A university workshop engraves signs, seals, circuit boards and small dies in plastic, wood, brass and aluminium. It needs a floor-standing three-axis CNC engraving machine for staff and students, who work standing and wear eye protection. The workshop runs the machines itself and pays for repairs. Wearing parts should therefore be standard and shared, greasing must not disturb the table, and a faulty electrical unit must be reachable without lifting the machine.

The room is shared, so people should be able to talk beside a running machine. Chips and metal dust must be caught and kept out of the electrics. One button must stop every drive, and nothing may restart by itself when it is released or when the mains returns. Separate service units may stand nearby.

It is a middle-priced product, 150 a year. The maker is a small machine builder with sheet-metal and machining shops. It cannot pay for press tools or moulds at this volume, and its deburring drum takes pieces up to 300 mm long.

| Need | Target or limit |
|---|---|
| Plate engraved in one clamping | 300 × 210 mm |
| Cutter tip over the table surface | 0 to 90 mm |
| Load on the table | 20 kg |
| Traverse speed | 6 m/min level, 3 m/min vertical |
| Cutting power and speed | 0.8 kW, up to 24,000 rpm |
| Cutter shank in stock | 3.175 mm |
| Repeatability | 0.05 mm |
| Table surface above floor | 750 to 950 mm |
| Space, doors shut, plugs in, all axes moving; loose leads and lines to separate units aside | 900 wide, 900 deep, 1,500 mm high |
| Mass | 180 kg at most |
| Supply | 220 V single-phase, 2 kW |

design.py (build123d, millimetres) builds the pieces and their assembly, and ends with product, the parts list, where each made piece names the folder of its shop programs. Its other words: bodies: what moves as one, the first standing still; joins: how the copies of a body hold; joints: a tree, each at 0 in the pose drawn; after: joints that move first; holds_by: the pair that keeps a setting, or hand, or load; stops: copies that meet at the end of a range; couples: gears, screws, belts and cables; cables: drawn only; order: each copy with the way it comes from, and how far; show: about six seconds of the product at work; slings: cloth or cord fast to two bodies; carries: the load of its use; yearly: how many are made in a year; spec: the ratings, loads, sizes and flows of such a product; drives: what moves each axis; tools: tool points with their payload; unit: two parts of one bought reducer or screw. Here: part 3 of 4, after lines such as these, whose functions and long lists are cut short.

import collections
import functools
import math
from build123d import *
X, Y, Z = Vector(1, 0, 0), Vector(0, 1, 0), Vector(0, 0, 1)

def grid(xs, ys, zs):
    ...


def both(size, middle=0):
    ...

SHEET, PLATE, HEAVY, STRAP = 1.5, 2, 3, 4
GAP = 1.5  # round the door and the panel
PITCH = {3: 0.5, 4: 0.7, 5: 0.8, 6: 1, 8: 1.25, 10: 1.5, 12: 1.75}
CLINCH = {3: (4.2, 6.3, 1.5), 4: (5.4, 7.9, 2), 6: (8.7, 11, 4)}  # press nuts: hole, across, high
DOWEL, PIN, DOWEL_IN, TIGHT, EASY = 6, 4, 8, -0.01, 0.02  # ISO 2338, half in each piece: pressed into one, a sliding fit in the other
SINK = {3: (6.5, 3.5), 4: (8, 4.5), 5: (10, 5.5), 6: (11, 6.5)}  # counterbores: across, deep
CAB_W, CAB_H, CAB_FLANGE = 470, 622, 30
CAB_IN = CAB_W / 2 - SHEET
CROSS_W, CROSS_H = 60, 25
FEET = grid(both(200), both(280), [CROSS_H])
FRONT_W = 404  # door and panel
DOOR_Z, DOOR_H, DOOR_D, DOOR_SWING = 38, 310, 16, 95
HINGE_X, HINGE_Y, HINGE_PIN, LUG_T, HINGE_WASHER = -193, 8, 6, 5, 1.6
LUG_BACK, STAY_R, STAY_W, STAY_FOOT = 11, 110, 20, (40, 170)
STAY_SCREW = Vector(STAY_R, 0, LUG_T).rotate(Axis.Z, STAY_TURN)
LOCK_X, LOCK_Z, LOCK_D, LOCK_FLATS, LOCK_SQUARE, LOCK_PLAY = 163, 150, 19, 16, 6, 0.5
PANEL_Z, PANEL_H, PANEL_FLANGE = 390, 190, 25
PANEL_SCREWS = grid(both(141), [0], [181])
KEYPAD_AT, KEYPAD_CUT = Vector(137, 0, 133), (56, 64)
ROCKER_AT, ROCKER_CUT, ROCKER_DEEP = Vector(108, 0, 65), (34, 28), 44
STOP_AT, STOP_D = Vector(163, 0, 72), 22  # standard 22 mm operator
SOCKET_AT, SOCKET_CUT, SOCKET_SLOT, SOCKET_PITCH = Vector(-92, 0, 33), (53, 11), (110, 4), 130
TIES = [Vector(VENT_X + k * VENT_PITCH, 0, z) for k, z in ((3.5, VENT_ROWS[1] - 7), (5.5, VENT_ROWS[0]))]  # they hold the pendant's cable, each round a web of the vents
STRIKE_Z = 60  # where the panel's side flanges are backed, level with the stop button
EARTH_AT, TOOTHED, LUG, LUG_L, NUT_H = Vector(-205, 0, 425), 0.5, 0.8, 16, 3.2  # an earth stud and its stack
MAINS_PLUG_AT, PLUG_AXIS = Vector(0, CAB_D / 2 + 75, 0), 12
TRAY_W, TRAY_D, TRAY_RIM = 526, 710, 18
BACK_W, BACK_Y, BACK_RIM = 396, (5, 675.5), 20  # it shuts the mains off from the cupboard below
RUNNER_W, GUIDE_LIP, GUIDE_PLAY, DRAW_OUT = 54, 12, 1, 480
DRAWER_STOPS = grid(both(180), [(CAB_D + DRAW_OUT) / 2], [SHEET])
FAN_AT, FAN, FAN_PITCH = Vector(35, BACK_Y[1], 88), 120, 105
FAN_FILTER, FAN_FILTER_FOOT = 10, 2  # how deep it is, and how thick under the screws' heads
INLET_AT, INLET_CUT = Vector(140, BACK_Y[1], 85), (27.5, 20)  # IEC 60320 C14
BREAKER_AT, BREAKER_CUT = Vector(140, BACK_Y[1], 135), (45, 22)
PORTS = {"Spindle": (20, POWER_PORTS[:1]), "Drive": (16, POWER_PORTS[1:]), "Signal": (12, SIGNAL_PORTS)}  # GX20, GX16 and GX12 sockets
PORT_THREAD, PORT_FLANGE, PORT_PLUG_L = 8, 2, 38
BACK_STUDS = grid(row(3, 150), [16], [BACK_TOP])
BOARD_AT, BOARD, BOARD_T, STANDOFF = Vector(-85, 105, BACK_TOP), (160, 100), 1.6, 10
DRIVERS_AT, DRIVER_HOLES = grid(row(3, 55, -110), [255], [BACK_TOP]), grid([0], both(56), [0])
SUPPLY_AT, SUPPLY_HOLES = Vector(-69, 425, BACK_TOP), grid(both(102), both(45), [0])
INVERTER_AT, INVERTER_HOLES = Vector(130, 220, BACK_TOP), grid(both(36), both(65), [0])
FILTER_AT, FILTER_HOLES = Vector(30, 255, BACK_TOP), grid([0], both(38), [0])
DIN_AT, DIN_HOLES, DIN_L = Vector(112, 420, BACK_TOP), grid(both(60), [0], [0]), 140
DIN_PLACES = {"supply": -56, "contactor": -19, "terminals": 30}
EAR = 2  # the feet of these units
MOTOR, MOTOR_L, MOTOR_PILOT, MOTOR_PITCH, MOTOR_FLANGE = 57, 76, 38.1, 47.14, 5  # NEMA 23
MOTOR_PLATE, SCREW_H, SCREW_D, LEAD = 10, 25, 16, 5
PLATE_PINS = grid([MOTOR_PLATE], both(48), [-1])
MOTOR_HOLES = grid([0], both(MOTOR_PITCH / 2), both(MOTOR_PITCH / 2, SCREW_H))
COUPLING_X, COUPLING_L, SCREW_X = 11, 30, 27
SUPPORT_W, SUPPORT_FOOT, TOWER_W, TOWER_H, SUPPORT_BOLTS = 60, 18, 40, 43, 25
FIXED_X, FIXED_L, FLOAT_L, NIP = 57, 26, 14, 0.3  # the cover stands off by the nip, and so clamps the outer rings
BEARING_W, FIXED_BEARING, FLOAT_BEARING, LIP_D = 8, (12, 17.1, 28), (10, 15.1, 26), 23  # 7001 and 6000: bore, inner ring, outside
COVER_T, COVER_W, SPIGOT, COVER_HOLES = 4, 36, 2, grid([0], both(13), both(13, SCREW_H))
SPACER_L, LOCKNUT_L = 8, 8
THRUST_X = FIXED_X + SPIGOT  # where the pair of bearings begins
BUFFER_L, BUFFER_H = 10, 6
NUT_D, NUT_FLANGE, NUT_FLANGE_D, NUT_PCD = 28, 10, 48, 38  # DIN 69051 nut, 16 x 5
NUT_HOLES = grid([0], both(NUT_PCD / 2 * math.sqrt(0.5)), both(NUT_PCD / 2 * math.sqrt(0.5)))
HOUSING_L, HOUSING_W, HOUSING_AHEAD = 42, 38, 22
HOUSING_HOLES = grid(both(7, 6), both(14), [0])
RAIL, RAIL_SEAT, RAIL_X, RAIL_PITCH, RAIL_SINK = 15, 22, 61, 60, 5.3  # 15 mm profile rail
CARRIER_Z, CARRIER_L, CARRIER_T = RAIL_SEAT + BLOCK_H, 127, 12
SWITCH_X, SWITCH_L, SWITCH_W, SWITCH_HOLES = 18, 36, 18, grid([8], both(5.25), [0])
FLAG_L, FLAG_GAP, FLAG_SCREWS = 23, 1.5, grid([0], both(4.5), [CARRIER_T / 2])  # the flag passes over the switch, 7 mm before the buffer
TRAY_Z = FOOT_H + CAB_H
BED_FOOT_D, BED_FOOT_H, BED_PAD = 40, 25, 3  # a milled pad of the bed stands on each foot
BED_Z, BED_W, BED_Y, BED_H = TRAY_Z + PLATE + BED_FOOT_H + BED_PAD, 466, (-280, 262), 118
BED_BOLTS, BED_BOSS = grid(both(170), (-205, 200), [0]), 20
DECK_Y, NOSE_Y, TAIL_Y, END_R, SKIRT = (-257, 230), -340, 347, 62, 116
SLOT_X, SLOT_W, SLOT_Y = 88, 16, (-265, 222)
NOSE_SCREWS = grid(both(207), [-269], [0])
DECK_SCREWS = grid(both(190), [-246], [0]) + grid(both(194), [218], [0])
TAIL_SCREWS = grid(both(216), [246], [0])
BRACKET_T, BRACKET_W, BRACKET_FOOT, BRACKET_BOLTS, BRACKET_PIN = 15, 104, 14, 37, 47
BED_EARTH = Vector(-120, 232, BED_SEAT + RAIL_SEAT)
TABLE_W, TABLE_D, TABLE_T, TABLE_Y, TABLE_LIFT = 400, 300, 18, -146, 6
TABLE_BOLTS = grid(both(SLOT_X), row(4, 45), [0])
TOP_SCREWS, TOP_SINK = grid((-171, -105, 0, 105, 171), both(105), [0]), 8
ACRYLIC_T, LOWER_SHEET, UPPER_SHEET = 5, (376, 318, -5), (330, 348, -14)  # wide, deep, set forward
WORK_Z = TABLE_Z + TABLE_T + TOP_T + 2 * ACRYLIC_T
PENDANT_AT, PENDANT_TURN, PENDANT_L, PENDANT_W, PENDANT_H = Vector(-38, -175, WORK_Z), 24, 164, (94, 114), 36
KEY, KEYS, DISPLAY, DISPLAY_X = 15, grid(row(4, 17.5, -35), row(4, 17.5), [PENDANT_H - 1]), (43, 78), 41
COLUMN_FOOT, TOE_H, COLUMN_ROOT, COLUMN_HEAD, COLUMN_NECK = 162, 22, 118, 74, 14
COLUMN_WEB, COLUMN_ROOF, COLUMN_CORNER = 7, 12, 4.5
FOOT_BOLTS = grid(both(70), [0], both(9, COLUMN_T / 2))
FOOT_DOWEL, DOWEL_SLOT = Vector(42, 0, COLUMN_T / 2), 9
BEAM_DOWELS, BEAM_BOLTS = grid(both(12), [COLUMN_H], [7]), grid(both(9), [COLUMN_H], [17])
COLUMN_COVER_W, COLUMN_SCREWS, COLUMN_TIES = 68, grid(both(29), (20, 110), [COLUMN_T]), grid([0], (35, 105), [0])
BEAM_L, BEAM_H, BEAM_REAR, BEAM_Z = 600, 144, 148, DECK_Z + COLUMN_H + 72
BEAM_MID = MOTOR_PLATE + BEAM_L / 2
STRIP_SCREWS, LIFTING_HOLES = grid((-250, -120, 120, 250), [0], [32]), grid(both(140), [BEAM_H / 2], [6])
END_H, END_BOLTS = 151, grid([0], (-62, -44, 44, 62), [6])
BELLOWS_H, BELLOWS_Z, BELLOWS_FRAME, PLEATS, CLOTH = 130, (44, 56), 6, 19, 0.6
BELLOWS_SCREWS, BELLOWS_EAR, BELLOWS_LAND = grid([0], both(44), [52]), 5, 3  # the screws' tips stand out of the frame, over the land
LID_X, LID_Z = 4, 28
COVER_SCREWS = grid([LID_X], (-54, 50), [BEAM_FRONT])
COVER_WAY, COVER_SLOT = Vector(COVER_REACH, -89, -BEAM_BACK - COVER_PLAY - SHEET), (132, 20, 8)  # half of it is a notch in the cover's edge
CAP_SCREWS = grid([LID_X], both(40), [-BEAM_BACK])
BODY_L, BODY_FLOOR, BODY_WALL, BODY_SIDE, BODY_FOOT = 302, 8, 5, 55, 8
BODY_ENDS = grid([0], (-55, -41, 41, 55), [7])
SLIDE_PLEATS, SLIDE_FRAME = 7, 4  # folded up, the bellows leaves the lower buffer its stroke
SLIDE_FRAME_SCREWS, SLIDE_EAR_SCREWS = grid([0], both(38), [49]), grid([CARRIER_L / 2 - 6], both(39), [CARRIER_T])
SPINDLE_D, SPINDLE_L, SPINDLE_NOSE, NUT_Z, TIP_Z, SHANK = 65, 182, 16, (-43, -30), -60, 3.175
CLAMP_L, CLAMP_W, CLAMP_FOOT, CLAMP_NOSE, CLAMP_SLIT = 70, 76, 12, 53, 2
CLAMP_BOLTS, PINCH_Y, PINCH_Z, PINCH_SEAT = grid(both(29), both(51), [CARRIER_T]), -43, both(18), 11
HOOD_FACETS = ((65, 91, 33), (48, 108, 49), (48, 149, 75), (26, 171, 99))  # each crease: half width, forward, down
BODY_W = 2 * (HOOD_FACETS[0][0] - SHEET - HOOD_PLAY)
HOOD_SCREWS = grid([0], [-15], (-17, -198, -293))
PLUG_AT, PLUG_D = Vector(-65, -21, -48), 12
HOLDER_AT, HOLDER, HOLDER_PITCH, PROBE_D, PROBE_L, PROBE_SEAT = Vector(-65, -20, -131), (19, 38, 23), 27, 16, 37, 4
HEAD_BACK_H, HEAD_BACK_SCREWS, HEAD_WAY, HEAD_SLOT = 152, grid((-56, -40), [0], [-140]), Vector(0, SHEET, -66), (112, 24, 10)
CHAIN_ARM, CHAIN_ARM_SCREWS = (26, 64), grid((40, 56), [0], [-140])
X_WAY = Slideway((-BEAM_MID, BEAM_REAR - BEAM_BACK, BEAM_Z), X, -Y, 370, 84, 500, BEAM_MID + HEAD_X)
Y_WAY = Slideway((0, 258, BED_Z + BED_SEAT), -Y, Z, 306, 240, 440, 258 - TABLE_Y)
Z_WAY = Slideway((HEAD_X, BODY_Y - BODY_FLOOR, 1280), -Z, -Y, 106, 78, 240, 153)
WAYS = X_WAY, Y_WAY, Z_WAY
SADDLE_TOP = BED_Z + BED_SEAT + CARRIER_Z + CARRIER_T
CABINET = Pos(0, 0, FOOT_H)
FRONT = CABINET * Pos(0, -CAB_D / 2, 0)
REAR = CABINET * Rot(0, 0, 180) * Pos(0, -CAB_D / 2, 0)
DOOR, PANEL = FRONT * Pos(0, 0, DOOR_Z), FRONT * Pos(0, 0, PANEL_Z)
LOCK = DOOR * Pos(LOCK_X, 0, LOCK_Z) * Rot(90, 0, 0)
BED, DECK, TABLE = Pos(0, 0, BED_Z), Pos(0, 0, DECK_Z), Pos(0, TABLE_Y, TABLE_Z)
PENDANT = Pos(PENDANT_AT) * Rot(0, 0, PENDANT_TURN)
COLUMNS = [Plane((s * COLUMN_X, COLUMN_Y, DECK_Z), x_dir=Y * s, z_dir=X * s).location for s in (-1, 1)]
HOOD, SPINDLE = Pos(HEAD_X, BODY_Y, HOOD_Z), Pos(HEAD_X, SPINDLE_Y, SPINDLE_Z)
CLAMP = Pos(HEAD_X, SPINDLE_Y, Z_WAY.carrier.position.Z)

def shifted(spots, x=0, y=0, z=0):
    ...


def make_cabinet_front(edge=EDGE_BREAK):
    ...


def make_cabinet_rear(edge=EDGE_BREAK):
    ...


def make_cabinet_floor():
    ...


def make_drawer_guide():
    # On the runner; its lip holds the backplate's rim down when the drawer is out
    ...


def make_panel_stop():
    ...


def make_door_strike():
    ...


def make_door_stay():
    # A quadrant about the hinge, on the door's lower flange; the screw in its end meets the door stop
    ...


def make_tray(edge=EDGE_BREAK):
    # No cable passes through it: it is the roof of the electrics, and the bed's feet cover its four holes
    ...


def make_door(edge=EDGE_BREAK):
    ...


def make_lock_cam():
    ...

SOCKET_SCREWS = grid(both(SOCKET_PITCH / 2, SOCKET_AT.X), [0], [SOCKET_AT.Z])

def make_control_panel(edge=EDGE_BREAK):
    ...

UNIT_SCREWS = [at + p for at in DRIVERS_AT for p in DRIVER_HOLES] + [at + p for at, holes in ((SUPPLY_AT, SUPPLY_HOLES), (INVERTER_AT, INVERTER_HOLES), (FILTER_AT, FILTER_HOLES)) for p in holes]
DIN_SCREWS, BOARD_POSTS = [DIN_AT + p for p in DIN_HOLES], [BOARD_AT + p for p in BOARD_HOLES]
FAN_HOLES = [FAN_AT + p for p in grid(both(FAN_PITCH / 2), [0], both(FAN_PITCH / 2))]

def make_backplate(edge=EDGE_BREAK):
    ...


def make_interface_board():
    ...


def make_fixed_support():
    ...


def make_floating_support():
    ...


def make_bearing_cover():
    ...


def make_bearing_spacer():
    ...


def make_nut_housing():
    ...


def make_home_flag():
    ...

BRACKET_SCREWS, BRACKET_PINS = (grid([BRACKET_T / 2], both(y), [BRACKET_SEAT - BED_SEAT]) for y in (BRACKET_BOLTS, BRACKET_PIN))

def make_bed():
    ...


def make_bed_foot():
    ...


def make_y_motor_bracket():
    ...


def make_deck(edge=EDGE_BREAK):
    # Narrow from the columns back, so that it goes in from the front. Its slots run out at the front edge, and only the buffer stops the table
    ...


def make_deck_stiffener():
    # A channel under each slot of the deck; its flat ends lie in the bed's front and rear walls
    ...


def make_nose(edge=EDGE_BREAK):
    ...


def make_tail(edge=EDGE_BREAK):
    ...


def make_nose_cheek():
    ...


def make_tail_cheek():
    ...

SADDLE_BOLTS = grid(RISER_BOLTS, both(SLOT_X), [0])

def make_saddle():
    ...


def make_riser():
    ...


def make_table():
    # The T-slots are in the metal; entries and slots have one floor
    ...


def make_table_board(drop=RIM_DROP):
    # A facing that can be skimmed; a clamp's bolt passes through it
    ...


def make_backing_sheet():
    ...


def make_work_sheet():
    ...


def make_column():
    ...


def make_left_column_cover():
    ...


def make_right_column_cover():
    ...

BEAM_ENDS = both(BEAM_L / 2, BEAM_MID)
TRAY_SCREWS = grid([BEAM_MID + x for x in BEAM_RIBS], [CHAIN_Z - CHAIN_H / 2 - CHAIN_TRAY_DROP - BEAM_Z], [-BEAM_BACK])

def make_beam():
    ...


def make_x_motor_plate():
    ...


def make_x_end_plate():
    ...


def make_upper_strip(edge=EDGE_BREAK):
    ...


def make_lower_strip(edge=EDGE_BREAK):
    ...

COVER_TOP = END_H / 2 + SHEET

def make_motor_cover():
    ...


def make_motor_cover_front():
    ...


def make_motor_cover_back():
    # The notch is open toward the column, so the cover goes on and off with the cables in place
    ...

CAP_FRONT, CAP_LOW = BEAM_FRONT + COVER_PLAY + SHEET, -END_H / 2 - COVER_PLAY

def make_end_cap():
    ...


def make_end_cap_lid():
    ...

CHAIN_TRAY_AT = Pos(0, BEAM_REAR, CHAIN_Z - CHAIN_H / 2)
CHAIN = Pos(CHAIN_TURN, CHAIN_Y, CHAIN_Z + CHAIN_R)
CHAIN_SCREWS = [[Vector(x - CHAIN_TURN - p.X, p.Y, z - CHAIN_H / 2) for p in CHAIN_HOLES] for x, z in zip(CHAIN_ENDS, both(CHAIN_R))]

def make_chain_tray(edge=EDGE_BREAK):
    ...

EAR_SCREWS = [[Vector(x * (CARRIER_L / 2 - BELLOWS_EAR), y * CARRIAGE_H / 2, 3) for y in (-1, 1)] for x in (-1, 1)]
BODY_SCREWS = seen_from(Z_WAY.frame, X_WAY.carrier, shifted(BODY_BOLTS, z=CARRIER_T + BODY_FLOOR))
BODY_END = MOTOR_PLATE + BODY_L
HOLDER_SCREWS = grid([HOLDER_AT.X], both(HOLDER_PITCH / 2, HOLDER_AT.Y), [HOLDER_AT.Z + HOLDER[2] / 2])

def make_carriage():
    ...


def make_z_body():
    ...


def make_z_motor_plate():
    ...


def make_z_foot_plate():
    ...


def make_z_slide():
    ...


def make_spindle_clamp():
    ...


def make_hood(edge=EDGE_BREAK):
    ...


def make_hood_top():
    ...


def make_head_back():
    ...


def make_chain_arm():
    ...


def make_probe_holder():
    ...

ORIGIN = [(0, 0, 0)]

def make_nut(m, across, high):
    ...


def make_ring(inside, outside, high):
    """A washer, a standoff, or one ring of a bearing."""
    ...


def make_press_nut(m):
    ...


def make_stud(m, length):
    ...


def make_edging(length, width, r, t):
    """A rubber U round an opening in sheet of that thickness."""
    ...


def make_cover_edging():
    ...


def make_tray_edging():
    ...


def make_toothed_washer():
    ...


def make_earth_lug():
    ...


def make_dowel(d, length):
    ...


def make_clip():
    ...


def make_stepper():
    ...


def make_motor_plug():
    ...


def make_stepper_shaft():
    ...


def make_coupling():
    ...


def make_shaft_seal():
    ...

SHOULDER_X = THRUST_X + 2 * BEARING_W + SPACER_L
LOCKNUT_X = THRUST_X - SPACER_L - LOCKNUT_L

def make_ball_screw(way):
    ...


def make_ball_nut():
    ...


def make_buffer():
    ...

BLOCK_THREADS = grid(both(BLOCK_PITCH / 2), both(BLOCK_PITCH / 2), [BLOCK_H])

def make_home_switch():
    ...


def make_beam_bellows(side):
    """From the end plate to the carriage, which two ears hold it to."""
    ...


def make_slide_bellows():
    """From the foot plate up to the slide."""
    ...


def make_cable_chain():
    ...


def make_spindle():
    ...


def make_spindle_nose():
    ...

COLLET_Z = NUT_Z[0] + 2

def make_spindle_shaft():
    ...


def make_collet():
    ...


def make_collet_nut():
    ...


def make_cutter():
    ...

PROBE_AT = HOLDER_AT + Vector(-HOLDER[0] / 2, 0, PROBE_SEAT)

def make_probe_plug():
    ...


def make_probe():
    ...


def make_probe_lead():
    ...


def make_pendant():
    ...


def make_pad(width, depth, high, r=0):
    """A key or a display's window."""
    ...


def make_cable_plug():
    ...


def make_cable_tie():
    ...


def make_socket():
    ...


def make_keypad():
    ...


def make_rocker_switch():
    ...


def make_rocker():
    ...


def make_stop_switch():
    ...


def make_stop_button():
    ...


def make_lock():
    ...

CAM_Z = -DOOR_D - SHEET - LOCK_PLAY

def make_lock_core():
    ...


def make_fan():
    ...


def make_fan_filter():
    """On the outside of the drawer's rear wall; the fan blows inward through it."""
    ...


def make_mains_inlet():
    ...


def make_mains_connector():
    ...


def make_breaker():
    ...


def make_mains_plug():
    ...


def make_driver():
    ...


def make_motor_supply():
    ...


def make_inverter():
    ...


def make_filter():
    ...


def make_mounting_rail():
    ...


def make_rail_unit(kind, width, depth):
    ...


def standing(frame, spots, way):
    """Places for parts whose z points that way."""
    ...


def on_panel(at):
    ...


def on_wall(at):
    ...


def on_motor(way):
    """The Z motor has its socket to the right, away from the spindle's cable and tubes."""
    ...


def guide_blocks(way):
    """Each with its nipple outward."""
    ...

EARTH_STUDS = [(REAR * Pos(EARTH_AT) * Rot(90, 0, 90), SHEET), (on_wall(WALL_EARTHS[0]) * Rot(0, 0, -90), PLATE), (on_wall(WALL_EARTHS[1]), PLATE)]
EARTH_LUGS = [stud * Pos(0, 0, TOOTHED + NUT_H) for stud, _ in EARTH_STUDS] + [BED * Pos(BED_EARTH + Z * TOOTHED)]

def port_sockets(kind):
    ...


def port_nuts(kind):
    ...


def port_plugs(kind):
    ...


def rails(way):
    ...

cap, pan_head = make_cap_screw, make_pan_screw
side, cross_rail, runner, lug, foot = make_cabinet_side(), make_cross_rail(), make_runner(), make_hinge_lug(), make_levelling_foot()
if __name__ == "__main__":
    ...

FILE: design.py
    bed_foot, nose_cheek, tail_cheek, riser, column, lid = make_bed_foot(), make_nose_cheek(), make_tail_cheek(), make_riser(), make_column(), make_end_cap_lid()
    fixed, floating, cover, spacer, housing = make_fixed_support(), make_floating_support(), make_bearing_cover(), make_bearing_spacer(), make_nut_housing()
    stepper, shaft, coupling, buffer, clip, switch = make_stepper(), make_stepper_shaft(), make_coupling(), make_buffer(), make_clip(), make_home_switch()
    ball_nut, dowel, driver, key = make_ball_nut(), make_dowel(DOWEL, 2 * DOWEL_IN), make_driver(), make_pad(KEY, KEY, 1.6, 1.5)
    flag, stud, strike, drawer_guide, stiffener = make_home_flag(), make_stud(3, 8), make_door_strike(), make_drawer_guide(), make_deck_stiffener()
    pin, seal, motor_plug, toothed, earth_lug, tie = make_dowel(PIN, 2 * DOWEL_IN), make_shaft_seal(), make_motor_plug(), make_toothed_washer(), make_earth_lug(), make_cable_tie()
    half_turns, hinge = (Rot(0, 0, 0), Rot(0, 0, 180)), DOOR * Pos(HINGE_X, HINGE_Y, 0)
    beam_end, seat = X_WAY.frame * Pos(BEAM_ENDS[1], 0, 0), CARRIER_Z - SCREW_H
    assembly = Compound(children=[
        FRONT * make_cabinet_front(),  # Cabinet front-1
        REAR * make_cabinet_rear(),  # Cabinet rear-1
        *[CABINET * turn * Pos(-CAB_W / 2, 0, 0) * side for turn in half_turns],  # Cabinet side
        CABINET * Pos(0, 0, CROSS_H) * make_cabinet_floor(),  # Cabinet floor-1
        *[CABINET * Pos(0, p.Y, z) * cross_rail for spots, z in ((FEET, CROSS_H), (BED_BOLTS, CAB_H)) for p in spots[:2]],  # Cross rail
        *[CABINET * turn * Pos(-CAB_IN, 0, PANEL_Z + SHEET) * runner for turn in half_turns],  # Runner
        *[CABINET * turn * Pos(BACK_W / 2 + GUIDE_PLAY, 0, PANEL_Z + SHEET) * drawer_guide for turn in half_turns[::-1]],  # Drawer guide
        PANEL * make_panel_stop(),  # Panel stop-1
        *[PANEL * Pos(0, 0, STRIKE_Z) * Rot(0, turn, 0) * Pos(FRONT_W / 2, 0, 0) * strike for turn in (180, 0)],  # Panel strike
        DOOR * Pos(FRONT_W / 2, 0, LOCK_Z) * strike,  # Door strike-1
        *[hinge * Pos(0, 0, z) * lug for z in (-HINGE_WASHER - LUG_T, DOOR_H + GAP)],  # Hinge lug
        hinge * Pos(STAY_R, 0, CROSS_H + SHEET - DOOR_Z) * lug,  # Door stop-1
        Pos(0, 0, TRAY_Z) * make_tray(),  # Tray-1
        Pos(0, (TRAY_D - PLATE) / 2, TRAY_Z + TRAY_RIM) * make_tray_edging(),  # Tray edging-1
        *[Pos(p.X, p.Y, 0) * foot for p in FEET],  # Levelling foot
        *[CABINET * Pos(p + Z * z) * make_nut(12, 18, 10.8) for z in (-HEAVY - 10.8, 0) for p in FEET],  # Foot nut
        DOOR * Rot(-90, 0, 0) * make_door(),  # Door-1
        hinge * Pos(0, 0, SHEET) * make_door_stay(),  # Door stay-1
        hinge * Pos(STAY_SCREW + Z * SHEET) * cap(5, 16),  # Stay screw-1
        *[hinge * Pos(0, 0, z) * make_dowel(HINGE_PIN, 14) for z in (-HINGE_WASHER - LUG_T, DOOR_H + GAP + LUG_T - 14)],  # Hinge pin
        hinge * Pos(0, 0, -HINGE_WASHER) * make_ring(6.4, 12, HINGE_WASHER),  # Hinge washer-1
        LOCK * make_lock(),  # Lock-1
        LOCK * make_lock_core(),  # Lock core-1
        LOCK * Pos(0, 0, -SHEET - 3) * make_nut(LOCK_D, 22, 3),  # Lock nut-1
        LOCK * Pos(0, 0, CAM_Z - PLATE) * make_lock_cam(),  # Lock cam-1
        LOCK * Pos(0, 0, CAM_Z - PLATE) * Rot(180, 0, 0) * pan_head(4, 8),  # Cam screw-1
        on_wall(FAN_AT - Y * (PLATE + 25)) * make_fan(),  # Fan-1
        on_wall(FAN_AT) * make_fan_filter(),  # Fan filter-1
        *[at * pan_head(4, 35) for at in standing(PANEL, shifted(FAN_HOLES, y=FAN_FILTER_FOOT), Y)],  # Fan screw
        *[at * make_nut(4, 7, NUT_H) for at in standing(PANEL, shifted(FAN_HOLES, y=-PLATE - 25), -Y)],  # Fan nut
        Pos(MAINS_PLUG_AT) * make_mains_plug(),  # Mains plug-1
        on_wall(INLET_AT) * make_mains_inlet(),  # Mains inlet-1
        on_wall(INLET_AT) * make_mains_connector(),  # Mains connector-1
        on_wall(BREAKER_AT) * make_breaker(),  # Breaker-1
        *port_sockets("Spindle"),  # Spindle socket
        *port_sockets("Drive"),  # Drive socket
        *port_sockets("Signal"),  # Signal socket
        *port_nuts("Spindle"),  # Spindle socket nut
        *port_nuts("Drive"),  # Drive socket nut
        *port_nuts("Signal"),  # Signal socket nut
        *port_plugs("Spindle"),  # Spindle plug
        *port_plugs("Drive"),  # Drive plug
        *port_plugs("Signal"),  # Signal plug
        *[at * Pos(0, 0, -t) * Rot(180, 0, 0) * pan_head(4, 12) for at, t in EARTH_STUDS],  # Earth screw
        *[at * toothed for at in [at for at, _ in EARTH_STUDS] + [lug * Pos(0, 0, LUG) for lug in EARTH_LUGS[:3]] + [BED * Pos(BED_EARTH)]],  # Earth lock washer
        *[at * Pos(0, 0, z) * make_nut(4, 7, NUT_H) for z in (TOOTHED, 2 * TOOTHED + NUT_H + LUG) for at, _ in EARTH_STUDS],  # Earth nut
        *[at * earth_lug for at in EARTH_LUGS],  # Earth lug
        PANEL * make_control_panel(),  # Control panel-1
        PANEL * make_backplate(),  # Backplate-1
        *[PANEL * Pos(p.X, p.Y, 0) * stud for p in BACK_STUDS],  # Panel stud
        *[PANEL * Pos(p) * make_ring(3.2, 7, 0.5) for p in BACK_STUDS],  # Stud lock washer
        *[PANEL * Pos(p + Z * 0.5) * make_nut(3, 5.5, 2.4) for p in BACK_STUDS],  # Stud nut
        *[at * make_press_nut(4) for at in standing(PANEL, shifted(UNIT_SCREWS + DIN_SCREWS, z=-PLATE), -Z)],  # Backplate nut
        *[at * make_press_nut(6) for at in standing(PANEL, shifted(DRAWER_STOPS, z=PLATE), Z)],  # Drawer stop nut
        *[at * cap(6, 10) for at in standing(PANEL, DRAWER_STOPS, -Z)],  # Drawer stop screw
        *[at * pan_head(4, 6) for at in standing(PANEL, PANEL_SCREWS, -Y)],  # Panel screw
        on_panel(KEYPAD_AT) * make_keypad(),  # Keypad-1
        on_panel(KEYPAD_AT) * Pos(0, 17, 3) * make_pad(52, 22, 0.8),  # Keypad display-1
        on_panel(ROCKER_AT) * make_rocker_switch(),  # Mains switch-1
        on_panel(ROCKER_AT) * make_rocker(),  # Mains rocker-1
        on_panel(STOP_AT) * make_stop_switch(),  # Stop switch-1
        on_panel(STOP_AT) * make_stop_button(),  # Stop button-1
        on_panel(STOP_AT + Y * (SHEET + 5)) * make_nut(STOP_D, 27, 5),  # Stop nut-1
        on_panel(SOCKET_AT) * make_socket(),  # Pendant socket-1
        *[at * pan_head(3, 6) for at in standing(PANEL, SOCKET_SCREWS, -Y)],  # Socket screw
        on_panel(SOCKET_AT - Y * 3) * make_cable_plug(),  # Cable plug-1
        *[PANEL * Pos(p) * tie for p in TIES],  # Cable tie
        *[PANEL * Pos(p - Z * PLATE) * make_ring(3, CLINCH[3][0], STANDOFF) for p in BOARD_POSTS],  # Standoff
        PANEL * Pos(BOARD_AT + Z * (STANDOFF - PLATE)) * make_interface_board(),  # Interface board-1
        *[at * pan_head(3, 6) for at in standing(PANEL, shifted(BOARD_POSTS, z=STANDOFF - PLATE + BOARD_T), Z)],  # Board screw
        *[PANEL * Pos(at) * driver for at in DRIVERS_AT],  # Stepper driver
        PANEL * Pos(SUPPLY_AT) * make_motor_supply(),  # Motor supply-1
        PANEL * Pos(INVERTER_AT) * make_inverter(),  # Inverter-1
        PANEL * Pos(FILTER_AT) * make_filter(),  # Mains filter-1
        *[at * pan_head(4, 6) for at in standing(PANEL, shifted(UNIT_SCREWS, z=EAR), Z)],  # Unit screw
        *[at * pan_head(4, 5) for at in standing(PANEL, shifted(DIN_SCREWS, z=1), Z)],  # Mounting rail screw
        PANEL * Pos(DIN_AT) * make_mounting_rail(),  # Mounting rail-1
        PANEL * Pos(DIN_AT + X * DIN_PLACES["supply"]) * make_rail_unit("supply", 22.5, 90),  # Control supply-1
        PANEL * Pos(DIN_AT + X * DIN_PLACES["contactor"]) * make_rail_unit("contactor", 45, 76),  # Contactor-1
        PANEL * Pos(DIN_AT + X * DIN_PLACES["terminals"]) * make_rail_unit("terminals", 24, 48),  # Earth terminals-1
        BED * make_bed(),  # Bed-1
        EARTH_LUGS[3] * Pos(0, 0, LUG) * pan_head(4, 8),  # Bed earth screw-1

        *[BED * Pos(p - Z * (BED_PAD + BED_FOOT_H)) * bed_foot for p in BED_BOLTS],  # Bed foot
        *[Pos(p + Z * (TRAY_Z - HEAVY - 2)) * make_ring(10.5, 20, 2) for p in BED_BOLTS],  # Bed washer
        *[at * cap(10, 50) for at in standing(Pos(0, 0, TRAY_Z - HEAVY - 2), BED_BOLTS, -Z)],  # Bed bolt
        Y_WAY.frame * make_y_motor_bracket(),  # Y motor bracket-1
        *[at * cap(6, 25) for at in standing(Y_WAY.frame, shifted(BRACKET_SCREWS, z=BRACKET_FOOT), Z)],  # Bracket screw
        DECK * make_deck(),  # Deck-1
        *[DECK * Pos(x, 0, 0) * stiffener for x in both(SLOT_X)],  # Deck stiffener
        DECK * make_nose(),  # Nose-1
        DECK * make_tail(),  # Tail-1
        *[DECK * Pos(x, NOSE_Y + PLATE, 0) * nose_cheek for x in both(BED_W / 2 - PLATE / 2)],  # Nose cheek
        *[DECK * Pos(x, TAIL_Y - PLATE, 0) * Rot(0, 0, 180) * tail_cheek for x in both(BED_W / 2 - PLATE / 2)],  # Tail cheek
        *[at * pan_head(4, 10) for at in standing(DECK, shifted(DECK_SCREWS + NOSE_SCREWS + TAIL_SCREWS, z=PLATE), Z)],  # Deck screw
        *rails(X_WAY),  # X rail
        *rails(Y_WAY),  # Y rail
        *rails(Z_WAY),  # Z rail
        *guide_blocks(X_WAY),  # X block
        *guide_blocks(Y_WAY),  # Y block
        *guide_blocks(Z_WAY),  # Z block
        *[at * cap(4, 16) for way in WAYS for at in standing(way.frame, shifted(way.rail_holes, z=RAIL - RAIL_SINK), Z)],  # Rail screw
        *[at * cap(4, 12) for way in WAYS for at in standing(way.carrier, shifted(way.block_holes, z=CARRIER_T - SINK[4][1]), Z)],  # Block screw
        X_WAY.on_screw(0) * make_ball_screw(X_WAY),  # X ball screw-1
        Y_WAY.on_screw(0) * make_ball_screw(Y_WAY),  # Y ball screw-1
        Z_WAY.on_screw(0) * make_ball_screw(Z_WAY),  # Z ball screw-1
        X_WAY.on_screw(X_WAY.at - HOUSING_AHEAD) * ball_nut,  # X ball nut-1
        Y_WAY.on_screw(Y_WAY.at - HOUSING_AHEAD) * ball_nut,  # Y ball nut-1
        Z_WAY.on_screw(Z_WAY.at - HOUSING_AHEAD) * ball_nut,  # Z ball nut-1
        *[way.carrier * Pos(-HOUSING_AHEAD, 0, -seat) * housing for way in WAYS],  # Nut housing
        *[at * cap(5, 20) for way in WAYS for at in standing(way.carrier, shifted(NUT_HOLES, -HOUSING_AHEAD - NUT_FLANGE, 0, -seat), -X)],  # Nut screw
        *[at * cap(5, 16) for way in WAYS for at in standing(way.carrier, shifted(HOUSING_HOLES, z=CARRIER_T - SINK[5][1]), Z)],  # Housing screw
        *[way.frame * Pos(FIXED_X, 0, 0) * fixed for way in WAYS],  # Fixed support
        *[way.frame * Pos(way.far, 0, 0) * floating for way in WAYS],  # Floating support
        *[at * cap(5, 25) for way in WAYS for at in standing(way.frame, shifted(way.support_holes, z=SUPPORT_FOOT), Z)],  # Support screw
        *[at * pin for way in WAYS for at in standing(way.frame, shifted(way.support_pins, z=-DOWEL_IN), Z)],  # Support dowel
        *[at * pin for way in WAYS for at in (standing(way.frame, shifted(BRACKET_PINS, z=-DOWEL_IN), Z) if way is Y_WAY else standing(way.frame, shifted(PLATE_PINS, -DOWEL_IN), X))],  # Motor plate dowel
        *[at * buffer for way in WAYS for x, out in ((FIXED_X + FIXED_L, X), (way.far, -X)) for at in standing(way.frame, [(x, 0, BUFFER_H)], out)],  # Buffer
        *[way.on_screw(x) * make_ring(*FIXED_BEARING[:2], BEARING_W) for way in WAYS for x in (THRUST_X, THRUST_X + BEARING_W)],  # Thrust inner ring
        *[way.on_screw(x) * make_ring(FIXED_BEARING[1] + 0.1, FIXED_BEARING[2], BEARING_W) for way in WAYS for x in (THRUST_X, THRUST_X + BEARING_W)],  # Thrust outer ring
        *[way.on_screw(way.far + 2) * make_ring(*FLOAT_BEARING[:2], BEARING_W) for way in WAYS],  # Tail inner ring
        *[way.on_screw(way.far + 2) * make_ring(FLOAT_BEARING[1] + 0.1, FLOAT_BEARING[2], BEARING_W) for way in WAYS],  # Tail outer ring
        *[way.on_screw(way.far + 2 + BEARING_W) * clip for way in WAYS],  # Clip
        *[way.frame * Pos(FIXED_X, 0, 0) * cover for way in WAYS],  # Bearing cover
        *[at * cap(3, 10) for way in WAYS for at in standing(way.frame, shifted(COVER_HOLES, FIXED_X - COVER_T), -X)],  # Bearing screw
        *[way.on_screw(x - SPACER_L) * spacer for way in WAYS for x in (THRUST_X, SHOULDER_X)],  # Bearing spacer
        *[at * seal for way in WAYS for at in (way.on_screw(FIXED_X - COVER_T), way.on_screw(FIXED_X + FIXED_L) * Rot(180, 0, 0))],  # Shaft seal
        *[way.on_screw(LOCKNUT_X) * make_nut(12, 19, LOCKNUT_L) for way in WAYS],  # Locknut
        *[way.on_screw(COUPLING_X) * coupling for way in WAYS],  # Coupling
        *[on_motor(way) * stepper for way in WAYS],  # Stepper motor
        *[on_motor(way) * motor_plug for way in WAYS],  # Motor plug
        *[way.on_screw(0) * shaft for way in WAYS],  # Stepper shaft
        *[at * cap(4, 12) for way in WAYS for at in standing(way.frame, shifted(MOTOR_HOLES, -MOTOR_FLANGE), -X)],  # Motor screw
        *[way.frame * Pos(way.switch) * switch for way in WAYS],  # Home switch
        *[at * cap(3, 25) for way in WAYS for at in standing(way.frame, shifted(way.switch_holes, z=SWITCH_W), Z)],  # Switch screw
        *[way.carrier * Pos(way.flag) * flag for way in WAYS],  # Home flag
        *[at * pan_head(3, 6) for way in WAYS for at in standing(way.carrier * Pos(way.flag), shifted(FLAG_SCREWS, -SHEET), -X)],  # Flag screw
        Y_WAY.carrier * make_saddle(),  # Saddle-1
        *[Pos(x, TABLE_Y, SADDLE_TOP) * riser for x in both(SLOT_X)],  # Riser
        *[at * cap(6, 16) for at in standing(Y_WAY.carrier, shifted(SADDLE_BOLTS, z=SINK[6][1]), -Z)],  # Riser screw
        TABLE * make_table(),  # Table-1
        TABLE * Pos(0, 0, TABLE_T) * make_table_board(),  # Table board-1
        *[at * cap(4, 16) for at in standing(TABLE, shifted(TOP_SCREWS, z=TOP_SINK), -Z)],  # Table board screw
        *[at * cap(6, 20) for at in standing(TABLE, shifted(TABLE_BOLTS, z=TABLE_T - SINK[6][1]), Z)],  # Table screw
        Pos(0, TABLE_Y, WORK_Z - 2 * ACRYLIC_T) * make_backing_sheet(),  # Backing sheet-1
        Pos(0, TABLE_Y, WORK_Z - ACRYLIC_T) * make_work_sheet(),  # Work sheet-1
        PENDANT * make_pendant(),  # Pendant-1
        PENDANT * Pos(DISPLAY_X, 0, PENDANT_H - 3) * make_pad(*DISPLAY, 2),  # Pendant display-1
        PENDANT * Pos(KEYS[0]) * key,  # Cancel key-1
        PENDANT * Pos(KEYS[3]) * key,  # Start key-1
        *[PENDANT * Pos(p) * key for p in KEYS[1:3] + KEYS[4:]],  # Pendant key
        PENDANT * Plane((-PENDANT_L / 2, 0, PENDANT_H / 2), x_dir=Y, z_dir=-X).location * make_cable_plug(),  # Cable plug-2
        *[at * column for at in COLUMNS],  # Column
        *[at * dowel for column_at in COLUMNS for at in standing(column_at, shifted([FOOT_DOWEL, *BEAM_DOWELS], y=-DOWEL_IN), Y)],  # Column dowel
        *[at * cap(6, 35) for column_at in COLUMNS for at in standing(column_at, shifted(FOOT_BOLTS, y=TOE_H), Y)],  # Column bolt
        COLUMNS[0] * make_left_column_cover(),  # Left column cover-1
        COLUMNS[1] * make_right_column_cover(),  # Right column cover-1
        *[at * pan_head(4, 8) for column_at in COLUMNS for at in standing(column_at, shifted(COLUMN_SCREWS, z=SHEET), Z)],  # Column screw
        X_WAY.frame * make_beam(),  # Beam-1
        *[at * cap(8, 25) for column_at in COLUMNS for at in standing(column_at, shifted(BEAM_BOLTS, y=-COLUMN_ROOF), -Y)],  # Beam bolt
        X_WAY.frame * make_x_motor_plate(),  # X motor plate-1
        beam_end * make_x_end_plate(),  # X end plate-1
        *[at * cap(5, 20) for at in standing(X_WAY.frame, END_BOLTS, -X) + standing(beam_end, shifted(END_BOLTS, MOTOR_PLATE), X)],  # End plate screw
        X_WAY.frame * Pos(BEAM_MID, BEAM_H / 2, 0) * make_upper_strip(),  # Upper strip-1
        X_WAY.frame * Pos(BEAM_MID, -BEAM_H / 2, 0) * Rot(0, 0, 180) * make_lower_strip(),  # Lower strip-1
        *[at * pan_head(3, 6) for s in (1, -1) for at in standing(X_WAY.frame, shifted(STRIP_SCREWS, BEAM_MID, s * (BEAM_H / 2 + SHEET)), Y * s)],  # Strip screw
        X_WAY.frame * Pos(MOTOR_PLATE, 0, 0) * make_beam_bellows(-1),  # Left bellows-1
        beam_end * Rot(0, 0, 180) * make_beam_bellows(1),  # Right bellows-1
        *[at * pan_head(3, 20) for at in standing(X_WAY.frame, BELLOWS_SCREWS, -X) + standing(beam_end, shifted(BELLOWS_SCREWS, MOTOR_PLATE), X)],  # Bellows screw
        *[at * pan_head(3, 6) for k, s in ((1, 1), (0, -1)) for at in standing(X_WAY.carrier, [pair[k] + Y * 2 * s for pair in EAR_SCREWS], Y * s)],  # Ear screw
        X_WAY.frame * make_motor_cover(),  # Motor cover-1
        X_WAY.frame * make_motor_cover_front(),  # Motor cover front-1
        X_WAY.frame * make_motor_cover_back(),  # Motor cover back-1
        X_WAY.frame * Pos(COVER_WAY) * make_cover_edging(),  # Cover edging-1
        beam_end * make_end_cap(),  # End cap-1
        *[beam_end * Pos(0, y, 0) * lid for y in (END_H / 2, CAP_LOW - SHEET)],  # End cap lid
        *[at * pan_head(4, 8) for at in standing(X_WAY.frame, shifted(COVER_SCREWS, z=SHEET), Z) + standing(beam_end, shifted(CAP_SCREWS, z=-SHEET), -Z)],  # Cover screw
        *[at * pan_head(4, 8) for end in (X_WAY.frame, beam_end) for at in standing(end, [(LID_X, COVER_TOP, LID_Z)], Y)],  # Lid screw
        CHAIN_TRAY_AT * make_chain_tray(),  # Chain tray-1
        *[at * pan_head(4, 8) for at in standing(X_WAY.frame, shifted(TRAY_SCREWS, z=-PLATE), -Z)],  # Tray screw
        CHAIN * make_cable_chain(),  # Cable chain-1
        *[at * make_press_nut(4) for at in standing(CHAIN, shifted(CHAIN_SCREWS[0], z=-PLATE), -Z)],  # Chain nut
        *[at * pan_head(4, 8) for at in standing(CHAIN, shifted(CHAIN_SCREWS[0] + CHAIN_SCREWS[1], z=2.5), Z)],  # Chain screw
        X_WAY.carrier * make_carriage(),  # Carriage-1
        Z_WAY.frame * make_z_body(),  # Z body-1
        *[at * cap(5, 16) for at in standing(Z_WAY.frame, BODY_SCREWS, Z)],  # Z body screw
        Z_WAY.frame * make_z_motor_plate(),  # Z motor plate-1
        *[at * cap(5, 20) for at in standing(Z_WAY.frame, BODY_ENDS, -X)],  # Z plate screw
        Z_WAY.frame * Pos(BODY_END, 0, 0) * make_z_foot_plate(),  # Z foot plate-1
        *[at * cap(5, 16) for at in standing(Z_WAY.frame, shifted(BODY_ENDS[::3], BODY_END + BODY_FOOT), X)],  # Z foot screw
        Z_WAY.carrier * make_z_slide(),  # Z slide-1
        Z_WAY.frame * Pos(BODY_END, 0, 0) * make_slide_bellows(),  # Slide bellows-1
        *[at * pan_head(3, 12) for at in standing(Z_WAY.frame, shifted(SLIDE_FRAME_SCREWS, BODY_END + BODY_FOOT), X)],  # Slide bellows screw
        *[at * pan_head(3, 8) for at in standing(Z_WAY.carrier, shifted(SLIDE_EAR_SCREWS, z=2), Z)],  # Slide ear screw
        CLAMP * make_spindle_clamp(),  # Spindle clamp-1
        *[at * cap(5, 20) for at in standing(Z_WAY.carrier, shifted(CLAMP_BOLTS, z=CLAMP_FOOT), Z)],  # Clamp screw
        *[at * cap(6, 25) for at in standing(CLAMP, grid([PINCH_SEAT], [PINCH_Y], PINCH_Z), X)],  # Pinch screw
        SPINDLE * make_spindle(),  # Spindle-1
        SPINDLE * make_spindle_nose(),  # Spindle nose-1
        SPINDLE * make_spindle_shaft(),  # Spindle shaft-1
        SPINDLE * Pos(0, 0, COLLET_Z) * make_collet(),  # Collet-1
        SPINDLE * Pos(0, 0, NUT_Z[0]) * make_collet_nut(),  # Collet nut-1
        SPINDLE * Pos(0, 0, TIP_Z) * make_cutter(),  # Cutter-1
        HOOD * make_hood(),  # Hood-1
        HOOD * make_hood_top(),  # Hood top-1
        HOOD * make_head_back(),  # Head back-1
        HOOD * Pos(HEAD_WAY) * Rot(90, 0, 0) * make_edging(*HEAD_SLOT, SHEET),  # Head edging-1
        *[at * make_press_nut(3) for s in (-1, 1) for at in standing(HOOD, shifted(HOOD_SCREWS[:1], s * (BODY_W / 2 - SHEET)), X * -s)],  # Hood nut
        HOOD * make_chain_arm(),  # Chain arm-1
        *[at * pan_head(4, 8) for at in standing(HOOD, shifted(HEAD_BACK_SCREWS, y=SHEET), Y)],  # Head back screw
        *[at * cap(4, 12) for at in standing(HOOD, shifted(CHAIN_ARM_SCREWS, y=SHEET + STRAP), Y)],  # Chain arm screw
        *[at * pan_head(3, 6) for s in (-1, 1) for at in standing(HOOD, shifted(HOOD_SCREWS, s * HOOD_FACETS[0][0]), X * s)],  # Hood screw
        HOOD * Pos(HOLDER_AT) * make_probe_holder(),  # Probe holder-1
        *[at * cap(3, 25) for at in standing(HOOD, shifted(HOLDER_SCREWS, SINK[3][1] - HOLDER[0]), -X)],  # Holder screw
        HOOD * Pos(PLUG_AT) * Rot(0, -90, 0) * make_probe_plug(),  # Probe plug-1
        HOOD * Pos(PLUG_AT + X * (SHEET + 3)) * Rot(0, -90, 0) * make_nut(PLUG_D, 15, 3),  # Probe plug nut-1
        HOOD * Pos(PROBE_AT) * make_probe(),  # Probe-1
        HOOD * make_probe_lead(),  # Probe lead-1
    ])


def copies(name, count, group=0):
    """That many copies of a piece; group counts which lot of them."""
    return [f"{name}-{group * count + k + 1}" for k in range(count)]


def run(name, first, last):
    return [f"{name}-{k}" for k in range(first, last + 1)]


def xyz(point):
    return [round(v, 3) for v in point]


def made(name, material, finish, **more):
    return {name: {"folder": name.lower().replace(" ", "_"), "material": material, "finish": finish, **more}}


def bought(name, what, finish, material, grams, **more):
    return {name: {"bought": what, "finish": finish, "material": material, "grams": grams, **more}}


def standard(what, *names, finish="blackened steel"):
    return {name: {"bought": what, "finish": finish} for name in names}


def threads(m, spots, way, depth, male=False, pitch=None):
    return [{"male": male, "d": m, "pitch": pitch or PITCH[m], "from": xyz(Vector(p)), "to": xyz(Vector(p) + way * depth)} for p in spots]


def put(names, way=None, travel=40, **more):
    step = {"put": [names] if isinstance(names, str) else names}
    return {**step, **({"from": xyz(way), "travel": travel} if way else {}), **more}


def group(name, *steps):
    return {"group": name, "steps": list(steps)}


GREY, BRIGHT, BLACK_ALLOY = "#8b9496 paint", "zinc steel", "#1b1c1e anodised aluminium"
STEEL, MILD, ALLOY, IRON = "steel DC01", "mild steel S235", "aluminium 6061-T6", "cast iron"
PENDANT_UNIT, PROBE_UNIT = "DSP control pendant, 16 keys, 128 x 64 display, 5 V", "tool-setting probe with coiled lead and GX12 plug"
SPINDLE_UNIT, STEPPER = "spindle motor 65 mm, 220 V 0.8 kW 400 Hz, water-cooled, ER11", "stepper motor NEMA 23, 76 mm, 3 A, 1.8 N m"
STOP_UNIT, ROCKER_UNIT, KEYPAD_UNIT = "emergency stop button 22 mm, 2 NC, 250 V 10 A", "rocker switch, two-pole, lit, with no-volt release, 250 V 16 A", "inverter keypad with display"
LOCK_UNIT, THRUST = "cam lock 19 x 16, quarter turn", "angular-contact ball bearing 7001 A DF P5, 12 x 28 x 8, one of a matched and preloaded pair"

pieces = {}
for name in ("Cabinet front", "Cabinet rear", "Cabinet side", "Cabinet floor", "Cross rail", "Runner", "Drawer guide", "Door strike", "Tray", "Door", "Control panel", "Deck", "Deck stiffener", "Nose", "Tail", "Nose cheek", "Tail cheek",
             "Left column cover", "Right column cover", "Motor cover", "Motor cover front", "Motor cover back", "End cap", "End cap lid", "Chain tray", "Hood", "Hood top", "Head back"):
    pieces |= made(name, STEEL, GREY)
for name in ("Y motor bracket", "Saddle", "Nut housing", "X motor plate", "X end plate", "Carriage", "Z motor plate", "Z slide", "Spindle clamp"):
    pieces |= made(name, ALLOY, "anodised aluminium")
for name in ("Table", "Z body", "Z foot plate"):
    pieces |= made(name, ALLOY, BLACK_ALLOY)
for name in ("Fixed support", "Floating support", "Bearing cover", "Riser"):
    pieces |= made(name, MILD, "blackened steel")
for name in ("Upper strip", "Lower strip"):
    pieces |= made(name, STEEL, "#a4acae paint")
for name in ("Backing sheet", "Work sheet"):
    pieces |= bought(name, "cast acrylic sheet 5 mm, cut to size", "clear", "acrylic", 690, prop=True)
pieces |= made("Bed", IRON, GREY) | made("Column", IRON, GREY) | made("Beam", IRON, "#6f7378 paint") | made("Hinge lug", MILD, GREY)
pieces |= made("Panel stop", MILD, GREY) | made("Chain arm", MILD, GREY) | made("Door stay", MILD, GREY) | made("Door stop", MILD, GREY, folder="hinge_lug") | made("Home flag", STEEL, BRIGHT)
pieces |= made("Panel strike", STEEL, GREY, folder="door_strike") | made("Lock cam", STEEL, BRIGHT) | made("Backplate", "galvanised steel DX51D", BRIGHT) | made("Interface board", "FR4", "green plastic")
pieces |= made("Bed foot", "free-cutting steel 11SMnPb30", "blackened steel") | made("Bearing spacer", "free-cutting steel 11SMnPb30", "blackened steel")
pieces |= made("Table board", "phenolic laminate", "#6b3f2c plastic") | made("Probe holder", "acetal (POM)", "black plastic")
for letter, way in zip("XYZ", WAYS):
    guide, screw = f"linear guide, 15 mm rail {way.rail} long with two blocks and their grease nipples", f"ball screw 16 x 5 with flanged nut and grease nipple, ends machined, {way.travel} travel"
    pieces |= bought(f"{letter} rail", guide, "steel", "steel", round(1.45 * way.rail))
    pieces |= bought(f"{letter} block", guide, "steel", "steel", 180, threads=threads(4, BLOCK_THREADS, -Z, 5))
    pieces |= bought(f"{letter} ball screw", screw, "steel", "steel", round(1.4 * (way.far - SCREW_X)), threads=threads(12, [(0, 0, LOCKNUT_X - 2)], Z, 13, True, 1))
    pieces |= bought(f"{letter} ball nut", screw, "steel", "steel", 190)
for name, side in (("Left bellows", -1), ("Right bellows", 1)):
    pieces |= bought(name, "pleated way cover 130 x 12 with end frames, 45 to 430 long", "black fabric", "fabric", 130, threads=threads(3, BELLOWS_SCREWS, X, BELLOWS_FRAME))
pieces |= bought("Slide bellows", "pleated way cover 110 x 11 with end frames, 14.5 to 130 long", "black fabric", "fabric", 45, threads=threads(3, SLIDE_FRAME_SCREWS, -X, SLIDE_FRAME))
pieces |= bought("Cable chain", "cable chain 19 x 33, 34 links, with end brackets and strain-relief combs", "black plastic", "PA6", 380)
pieces |= bought("Stepper motor", STEPPER, "black paint", "steel", 1070) | bought("Stepper shaft", STEPPER, "steel", "steel", 32)
pieces |= bought("Motor plug", "keyed four-way plug of the motor cable, right-angled", "black plastic", "PA6", 6)
pieces |= bought("Shaft seal", "radial shaft seal 17 x 25 x 3, single lip", "black rubber", "rubber NBR", 1.5)
pieces |= bought("Coupling", "flexible clamp coupling 25 x 30, bores 8 and 10", "aluminium", "aluminium", 32)
pieces |= bought("Thrust inner ring", THRUST, "steel", "steel", 7) | bought("Thrust outer ring", THRUST, "steel", "steel", 14)
pieces |= standard("BEARING 6000", "Tail inner ring", "Tail outer ring", finish="steel")
pieces |= bought("Locknut", "ball-screw locknut M12 x 1 with brass-tipped set screw", "blackened steel", "steel", 13, threads=threads(12, ORIGIN, Z, LOCKNUT_L, pitch=1))
for name in ("Cover edging", "Head edging"):
    pieces |= bought(name, "grommet strip, U section, cut to length", "black rubber", "rubber EPDM", 3)
pieces |= bought("Tray edging", "self-gripping edge trim, U section, cut to length", "black rubber", "rubber EPDM", 25)
for kind, ways in (("Spindle", "three poles and earth, 250 V 10 A"), ("Drive", "four poles, 7 A"), ("Signal", "three poles, 5 A")):
    d = PORTS[kind][0]
    pieces |= bought(f"{kind} socket", f"keyed panel socket GX{d}, {ways}", "chrome", "zinc", d - 6, threads=threads(d, ORIGIN, -Z, PORT_THREAD, True, 1) + threads(d, [(0, 0, PORT_FLANGE)], Z, PORT_THREAD - PORT_FLANGE, True, 1))
    pieces |= bought(f"{kind} plug", f"keyed cable plug GX{d} with cable clamp, {ways}", "chrome", "zinc", 2 * d - 12, threads=threads(d, [(0, 0, PORT_FLANGE + 1)], Z, PORT_THREAD - PORT_FLANGE - 1, pitch=1))
    pieces |= bought(f"{kind} socket nut", f"panel nut M{d} x 1", "chrome", "brass", 2, threads=threads(d, ORIGIN, Z, 3, pitch=1))
pieces |= bought("Mains inlet", "appliance inlet IEC 60320 C14, snap-in, 250 V 10 A", "black plastic", "PA6 V0", 12)
pieces |= bought("Mains connector", "moulded connector IEC 60320 C13 of the mains cord, 250 V 10 A", "black plastic", "PVC", 30)
pieces |= bought("Earth lock washer", "toothed lock washer DIN 6798 A, M4", BRIGHT, "spring steel", 0.12) | bought("Earth lug", "crimp ring lug M4, 2.5 mm2", "zinc steel", "copper", 1)
pieces |= bought("Mains plug", "moulded plug of the mains cord, 250 V 15 A, with earth", "black plastic", "PVC", 45)
pieces |= bought("Buffer", "rubber buffer 10 x 10 with M4 stud", "black rubber", "rubber", 3, threads=threads(4, ORIGIN, -Z, 6, True))
pieces |= bought("Home switch", "inductive proximity switch 18 x 18 x 36, top-sensing, 24 V NPN, 5 mm", "#d9a514 plastic", "ABS", 35)
pieces |= bought("Spindle", SPINDLE_UNIT, "stainless steel", "stainless steel 304", 2450) | bought("Spindle nose", SPINDLE_UNIT, "blackened steel", "steel", 250)
pieces |= bought("Spindle shaft", SPINDLE_UNIT, "blackened steel", "steel", 250, threads=threads(14, [(0, 0, COLLET_Z + 3)], Z, 10, True, 0.75))
pieces |= bought("Collet", "collet ER11, 3.175", "steel", "spring steel", 6) | bought("Cutter", "engraving bit 3.175 x 38, 20 degrees", "steel", "steel", 2)
pieces |= bought("Collet nut", "collet nut ER11 A", "blackened steel", "steel", 12, threads=threads(14, [(0, 0, 3)], Z, 10, pitch=0.75))
pieces |= bought("Probe plug", PROBE_UNIT, "chrome", "brass", 22, threads=threads(PLUG_D, ORIGIN, -Z, 8, True, 1)) | bought("Probe", PROBE_UNIT, "stainless steel", "stainless steel 304", 55)
pieces |= bought("Probe lead", PROBE_UNIT, "black rubber", "TPU", 20) | bought("Probe plug nut", "panel nut M12 x 1", "chrome", "brass", 2, threads=threads(PLUG_D, ORIGIN, Z, 3, pitch=1))
pieces |= bought("Pendant", PENDANT_UNIT, "#26282b plastic", "ABS", 380) | bought("Pendant display", PENDANT_UNIT, "#5d7a23 plastic", "glass", 20)
for name, colour in (("Pendant key", "white"), ("Start key", "#19b35a"), ("Cancel key", "#f0a818")):
    pieces |= bought(name, PENDANT_UNIT, f"{colour} plastic", "PET", 0.4)
pieces |= bought("Cable plug", "moulded 50-way plug of the pendant cable", "#d4d2c4 plastic", "PVC", 45)
pieces |= bought("Cable tie", "cable tie 2.5 x 100", "#e6e2cc plastic", "PA6", 0.3)
pieces |= bought("Pendant socket", "50-way socket on a panel bracket, with ribbon", "#7d8688 paint", "steel", 70, threads=threads(3, grid(both(SOCKET_PITCH / 2), [0], [-SHEET]), -Z, 4))
pieces |= bought("Keypad", KEYPAD_UNIT, "#b4b7b2 plastic", "ABS", 55) | bought("Keypad display", KEYPAD_UNIT, "#3c3a44 plastic", "acrylic", 2)
pieces |= bought("Mains switch", ROCKER_UNIT, "black plastic", "PA6", 20) | bought("Mains rocker", ROCKER_UNIT, "#b9837d plastic", "PC", 4)
pieces |= bought("Stop switch", STOP_UNIT, "chrome", "zinc", 60, threads=threads(STOP_D, ORIGIN, -Z, 12, True, 1)) | bought("Stop button", STOP_UNIT, "#d8202e plastic", "PA6", 14)
pieces |= bought("Stop nut", "panel nut M22 x 1", "black plastic", "PA6", 2, threads=threads(STOP_D, ORIGIN, Z, 5, pitch=1))
pieces |= bought("Lock", LOCK_UNIT, "chrome", "zinc", 18, threads=threads(LOCK_D, ORIGIN, -Z, DOOR_D, True, 1))
pieces |= bought("Lock core", LOCK_UNIT, "#3a8fc4 plastic", "zinc", 12, threads=threads(4, [(0, 0, CAM_Z - PLATE)], Z, 10))
pieces |= bought("Lock nut", "panel nut M19 x 1", BRIGHT, "steel", 3, threads=threads(LOCK_D, ORIGIN, Z, 3, pitch=1))
pieces |= bought("Levelling foot", "levelling foot 60, stem M12 x 75", "blackened steel", "steel", 190, threads=threads(12, [(0, 0, 24)], Z, 75, True))
pieces |= bought("Fan", "fan 120 x 25, 24 V 3 W", "black plastic", "PBT-GF30", 150)
pieces |= bought("Fan filter", "filter guard for a 120 mm fan, with washable mat and snap-on grille", "black plastic", "ABS", 60)
pieces |= bought("Stepper driver", "stepper driver, 20 to 50 V, 4.2 A peak", "black paint", "aluminium", 280)
pieces |= bought("Motor supply", "power supply 220 V to 48 V 7.3 A, 350 W", "aluminium", "aluminium", 760)
pieces |= bought("Inverter", "inverter 220 V single-phase, 1.5 kW 7 A, 400 Hz, with its own cooling fan", "#3b3e42 plastic", "ABS V0", 1500)
pieces |= bought("Mains filter", "mains filter 250 V 10 A", BRIGHT, "steel", 170) | bought("Mounting rail", "top-hat rail 35 x 7.5 x 140", BRIGHT, "steel", 48)
pieces |= bought("Control supply", "power supply 220 V to 24 V 1 A, for top-hat rail", "#3b3e42 plastic", "PC V0", 190)
pieces |= bought("Contactor", "contactor 12 A, coil 220 V, for top-hat rail", "#c9cbc8 plastic", "PA6 V0", 330)
pieces |= bought("Breaker", "circuit breaker, two-pole, thermal-magnetic, 250 V 10 A, snap-in", "black plastic", "PA6 V0", 80)
pieces |= bought("Earth terminals", "earth terminal block for top-hat rail", "#b9c23a plastic", "PA6 V0", 80)
for what, *names in (
    ("ISO4762 M3x10", "Bearing screw"), ("ISO4762 M3x25", "Switch screw", "Holder screw"), ("ISO4762 M4x12", "Block screw", "Motor screw", "Chain arm screw"),
    ("ISO4762 M4x16", "Rail screw", "Table board screw"), ("ISO4762 M5x16", "Housing screw", "Z body screw", "Z foot screw", "Stay screw"), ("ISO4762 M5x20", "Nut screw", "End plate screw", "Z plate screw", "Clamp screw"),
    ("ISO4762 M5x25", "Support screw"), ("ISO4762 M6x10", "Drawer stop screw"), ("ISO4762 M6x16", "Riser screw"), ("ISO4762 M6x25", "Bracket screw", "Pinch screw"), ("ISO4762 M6x20", "Table screw"), ("ISO4762 M6x35", "Column bolt"),
    ("ISO4762 M8x25", "Beam bolt"), ("ISO4762 M10x50", "Bed bolt"), ("DIN6799 8", "Clip"),
):
    pieces |= standard(what, *names)
for what, *names in (
    ("ISO7045 M3x6", "Flag screw", "Socket screw", "Board screw", "Strip screw", "Ear screw", "Hood screw"), ("ISO7045 M3x8", "Slide ear screw"), ("ISO7045 M3x12", "Slide bellows screw"), ("ISO7045 M3x20", "Bellows screw"),
    ("ISO7045 M4x5", "Mounting rail screw"), ("ISO7045 M4x6", "Panel screw", "Unit screw"), ("ISO7045 M4x8", "Chain screw", "Bed earth screw", "Cam screw", "Column screw", "Cover screw", "Lid screw", "Tray screw", "Head back screw"),
    ("ISO7045 M4x10", "Deck screw"), ("ISO7045 M4x35", "Fan screw"), ("ISO7045 M4x12", "Earth screw"), ("ISO4032 M4", "Earth nut", "Fan nut"), ("ISO4032 M12", "Foot nut"), ("ISO7089 M10", "Bed washer"),
    ("ISO2338 6x14", "Hinge pin"), ("ISO2338 6x16", "Column dowel"), ("ISO2338 4x16", "Support dowel", "Motor plate dowel"), ("STANDOFF M3x10", "Standoff"),
    ("STUD M3x8", "Panel stud"), ("DIN137 M3", "Stud lock washer"), ("ISO4032 M3", "Stud nut"), ("CLINCH M4", "Backplate nut", "Chain nut"), ("CLINCH M3", "Hood nut"), ("CLINCH M6", "Drawer stop nut"),
):
    pieces |= standard(what, *names, finish=BRIGHT)
pieces |= standard("NYLON M6", "Hinge washer", finish="white plastic")


def rail_screws(k):
    first = sum(len(way.rail_holes) for way in WAYS[:k])
    return run("Rail screw", first + 1, first + len(WAYS[k].rail_holes))


def fixed_parts(k):
    """What stays on an axis' frame."""
    counts = {"Fixed support": 1, "Floating support": 1, "Support screw": 6, "Support dowel": 4, "Buffer": 2, "Thrust outer ring": 2, "Tail outer ring": 1, "Bearing cover": 1, "Bearing screw": 4,
              "Shaft seal": 2, "Motor plate dowel": 2, "Stepper motor": 1, "Motor plug": 1, "Motor screw": 4, "Home switch": 1, "Switch screw": 2}
    return copies(f"{'XYZ'[k]} rail", 2) + rail_screws(k) + [copy for name, count in counts.items() for copy in copies(name, count, k)]


def turning_parts(k):
    counts = {"Thrust inner ring": 2, "Tail inner ring": 1, "Clip": 1, "Bearing spacer": 2, "Locknut": 1, "Coupling": 1, "Stepper shaft": 1}
    return [f"{'XYZ'[k]} ball screw-1"] + [copy for name, count in counts.items() for copy in copies(name, count, k)]


def sliding_parts(k):
    letter = "XYZ"[k]
    return [*copies(f"{letter} block", 4), f"{letter} ball nut-1", f"Nut housing-{k + 1}", f"Home flag-{k + 1}", *copies("Flag screw", 2, k), *copies("Block screw", 16, k), *copies("Nut screw", 4, k), *copies("Housing screw", 4, k)]


def guide_steps(k):
    """Rails, pushed against their shoulders, blocks and home switch; then the screw with its nut and supports, built on the bench and set on its dowels."""
    letter, way, n = "XYZ"[k], WAYS[k], k + 1
    far, up = way.way, way.up
    guides, screws = copies(f"{letter} block", 4), list(zip(rail_screws(k), way.rail_holes))
    covered = [(name, p.X - way.at) for name, p in screws if abs(p.X - way.at) < CARRIER_L / 2 + 4]
    return [
        put(copies(f"{letter} rail", 2) + guides, up, 150), put([name for name, _ in screws if name not in dict(covered)], up),
        *[put([name for name, at in covered if at == x], up, aside={guide: xyz(far * (x - math.copysign(CARRIER_L / 2 + 5, x))) for guide in guides}) for x in sorted({at for _, at in covered})],
        put(f"Home switch-{n}", up, 150), put(copies("Switch screw", 2, k), up),
        group(f"{letter} fixed support", put(f"Fixed support-{n}"), put(f"Shaft seal-{2 * n}", far, 20), put(f"Buffer-{2 * k + 1}", far, 20)),
        group(f"{letter} bearing cover", put(f"Bearing cover-{n}"), put(f"Shaft seal-{2 * n - 1}", -far, 20)),
        group(f"{letter} floating support", put(f"Floating support-{n}"), put(f"Buffer-{2 * k + 2}", -far, 20)),
        group(
            f"{letter} screw",
            put([f"{letter} ball screw-1", f"{letter} ball nut-1"]), put(f"Nut housing-{n}", far, way.far), put(copies("Nut screw", 4, k), -far),
            put(f"Bearing spacer-{2 * n}", -far, 80), put(f"@{letter} fixed support", -far, 80),
            *[put([f"Thrust inner ring-{2 * k + j}", f"Thrust outer ring-{2 * k + j}"], -far, 60) for j in (2, 1)],
            put(f"Bearing spacer-{2 * n - 1}", -far), put(f"@{letter} bearing cover", -far), put(copies("Bearing screw", 4, k), -far), put(f"Locknut-{n}", -far), put(f"Coupling-{n}", -far),
            put([f"Tail inner ring-{n}", f"Tail outer ring-{n}"], far), put(f"Clip-{n}", up, 30), put(f"@{letter} floating support", far),
        ),
        put(copies("Support dowel", 4, k), up), put(f"@{letter} screw", up, 150), put(copies("Support screw", 6, k), up),
    ]


def motor_steps(k):
    return [put([f"Stepper motor-{k + 1}", f"Stepper shaft-{k + 1}"], -WAYS[k].way, 60), put(copies("Motor screw", 4, k), -WAYS[k].way, 100),
            put(f"Motor plug-{k + 1}", -on_motor(WAYS[k]).y_axis.direction, 15)]


def carrier_steps(k, name, *more):
    way, carrier = WAYS[k], f"{'XYZ'[k]} carrier"
    return [group(carrier, put(name), put(f"Home flag-{k + 1}", -way.way), put(copies("Flag screw", 2, k), -way.way), *more),
            put(f"@{carrier}", way.up, 120), put(copies("Block screw", 16, k), way.up), put(copies("Housing screw", 4, k), way.up)]

def earth_steps(k):
    """A stud, fixed by its first nut; the cabinet's screw goes in through the window beside it."""
    return [put(f"Earth screw-{k}", path=[[0, -20, 0], [-100, 0, 0], [0, 80, 0]]) if k == 1 else put(f"Earth screw-{k}", -Y, 20), put(f"Earth lock washer-{k}", Y, 20), put(f"Earth nut-{k}", Y, 20)]


def at_ports(name):
    return [copy for kind, (_, spots) in PORTS.items() for copy in copies(f"{kind} {name}", len(spots))]
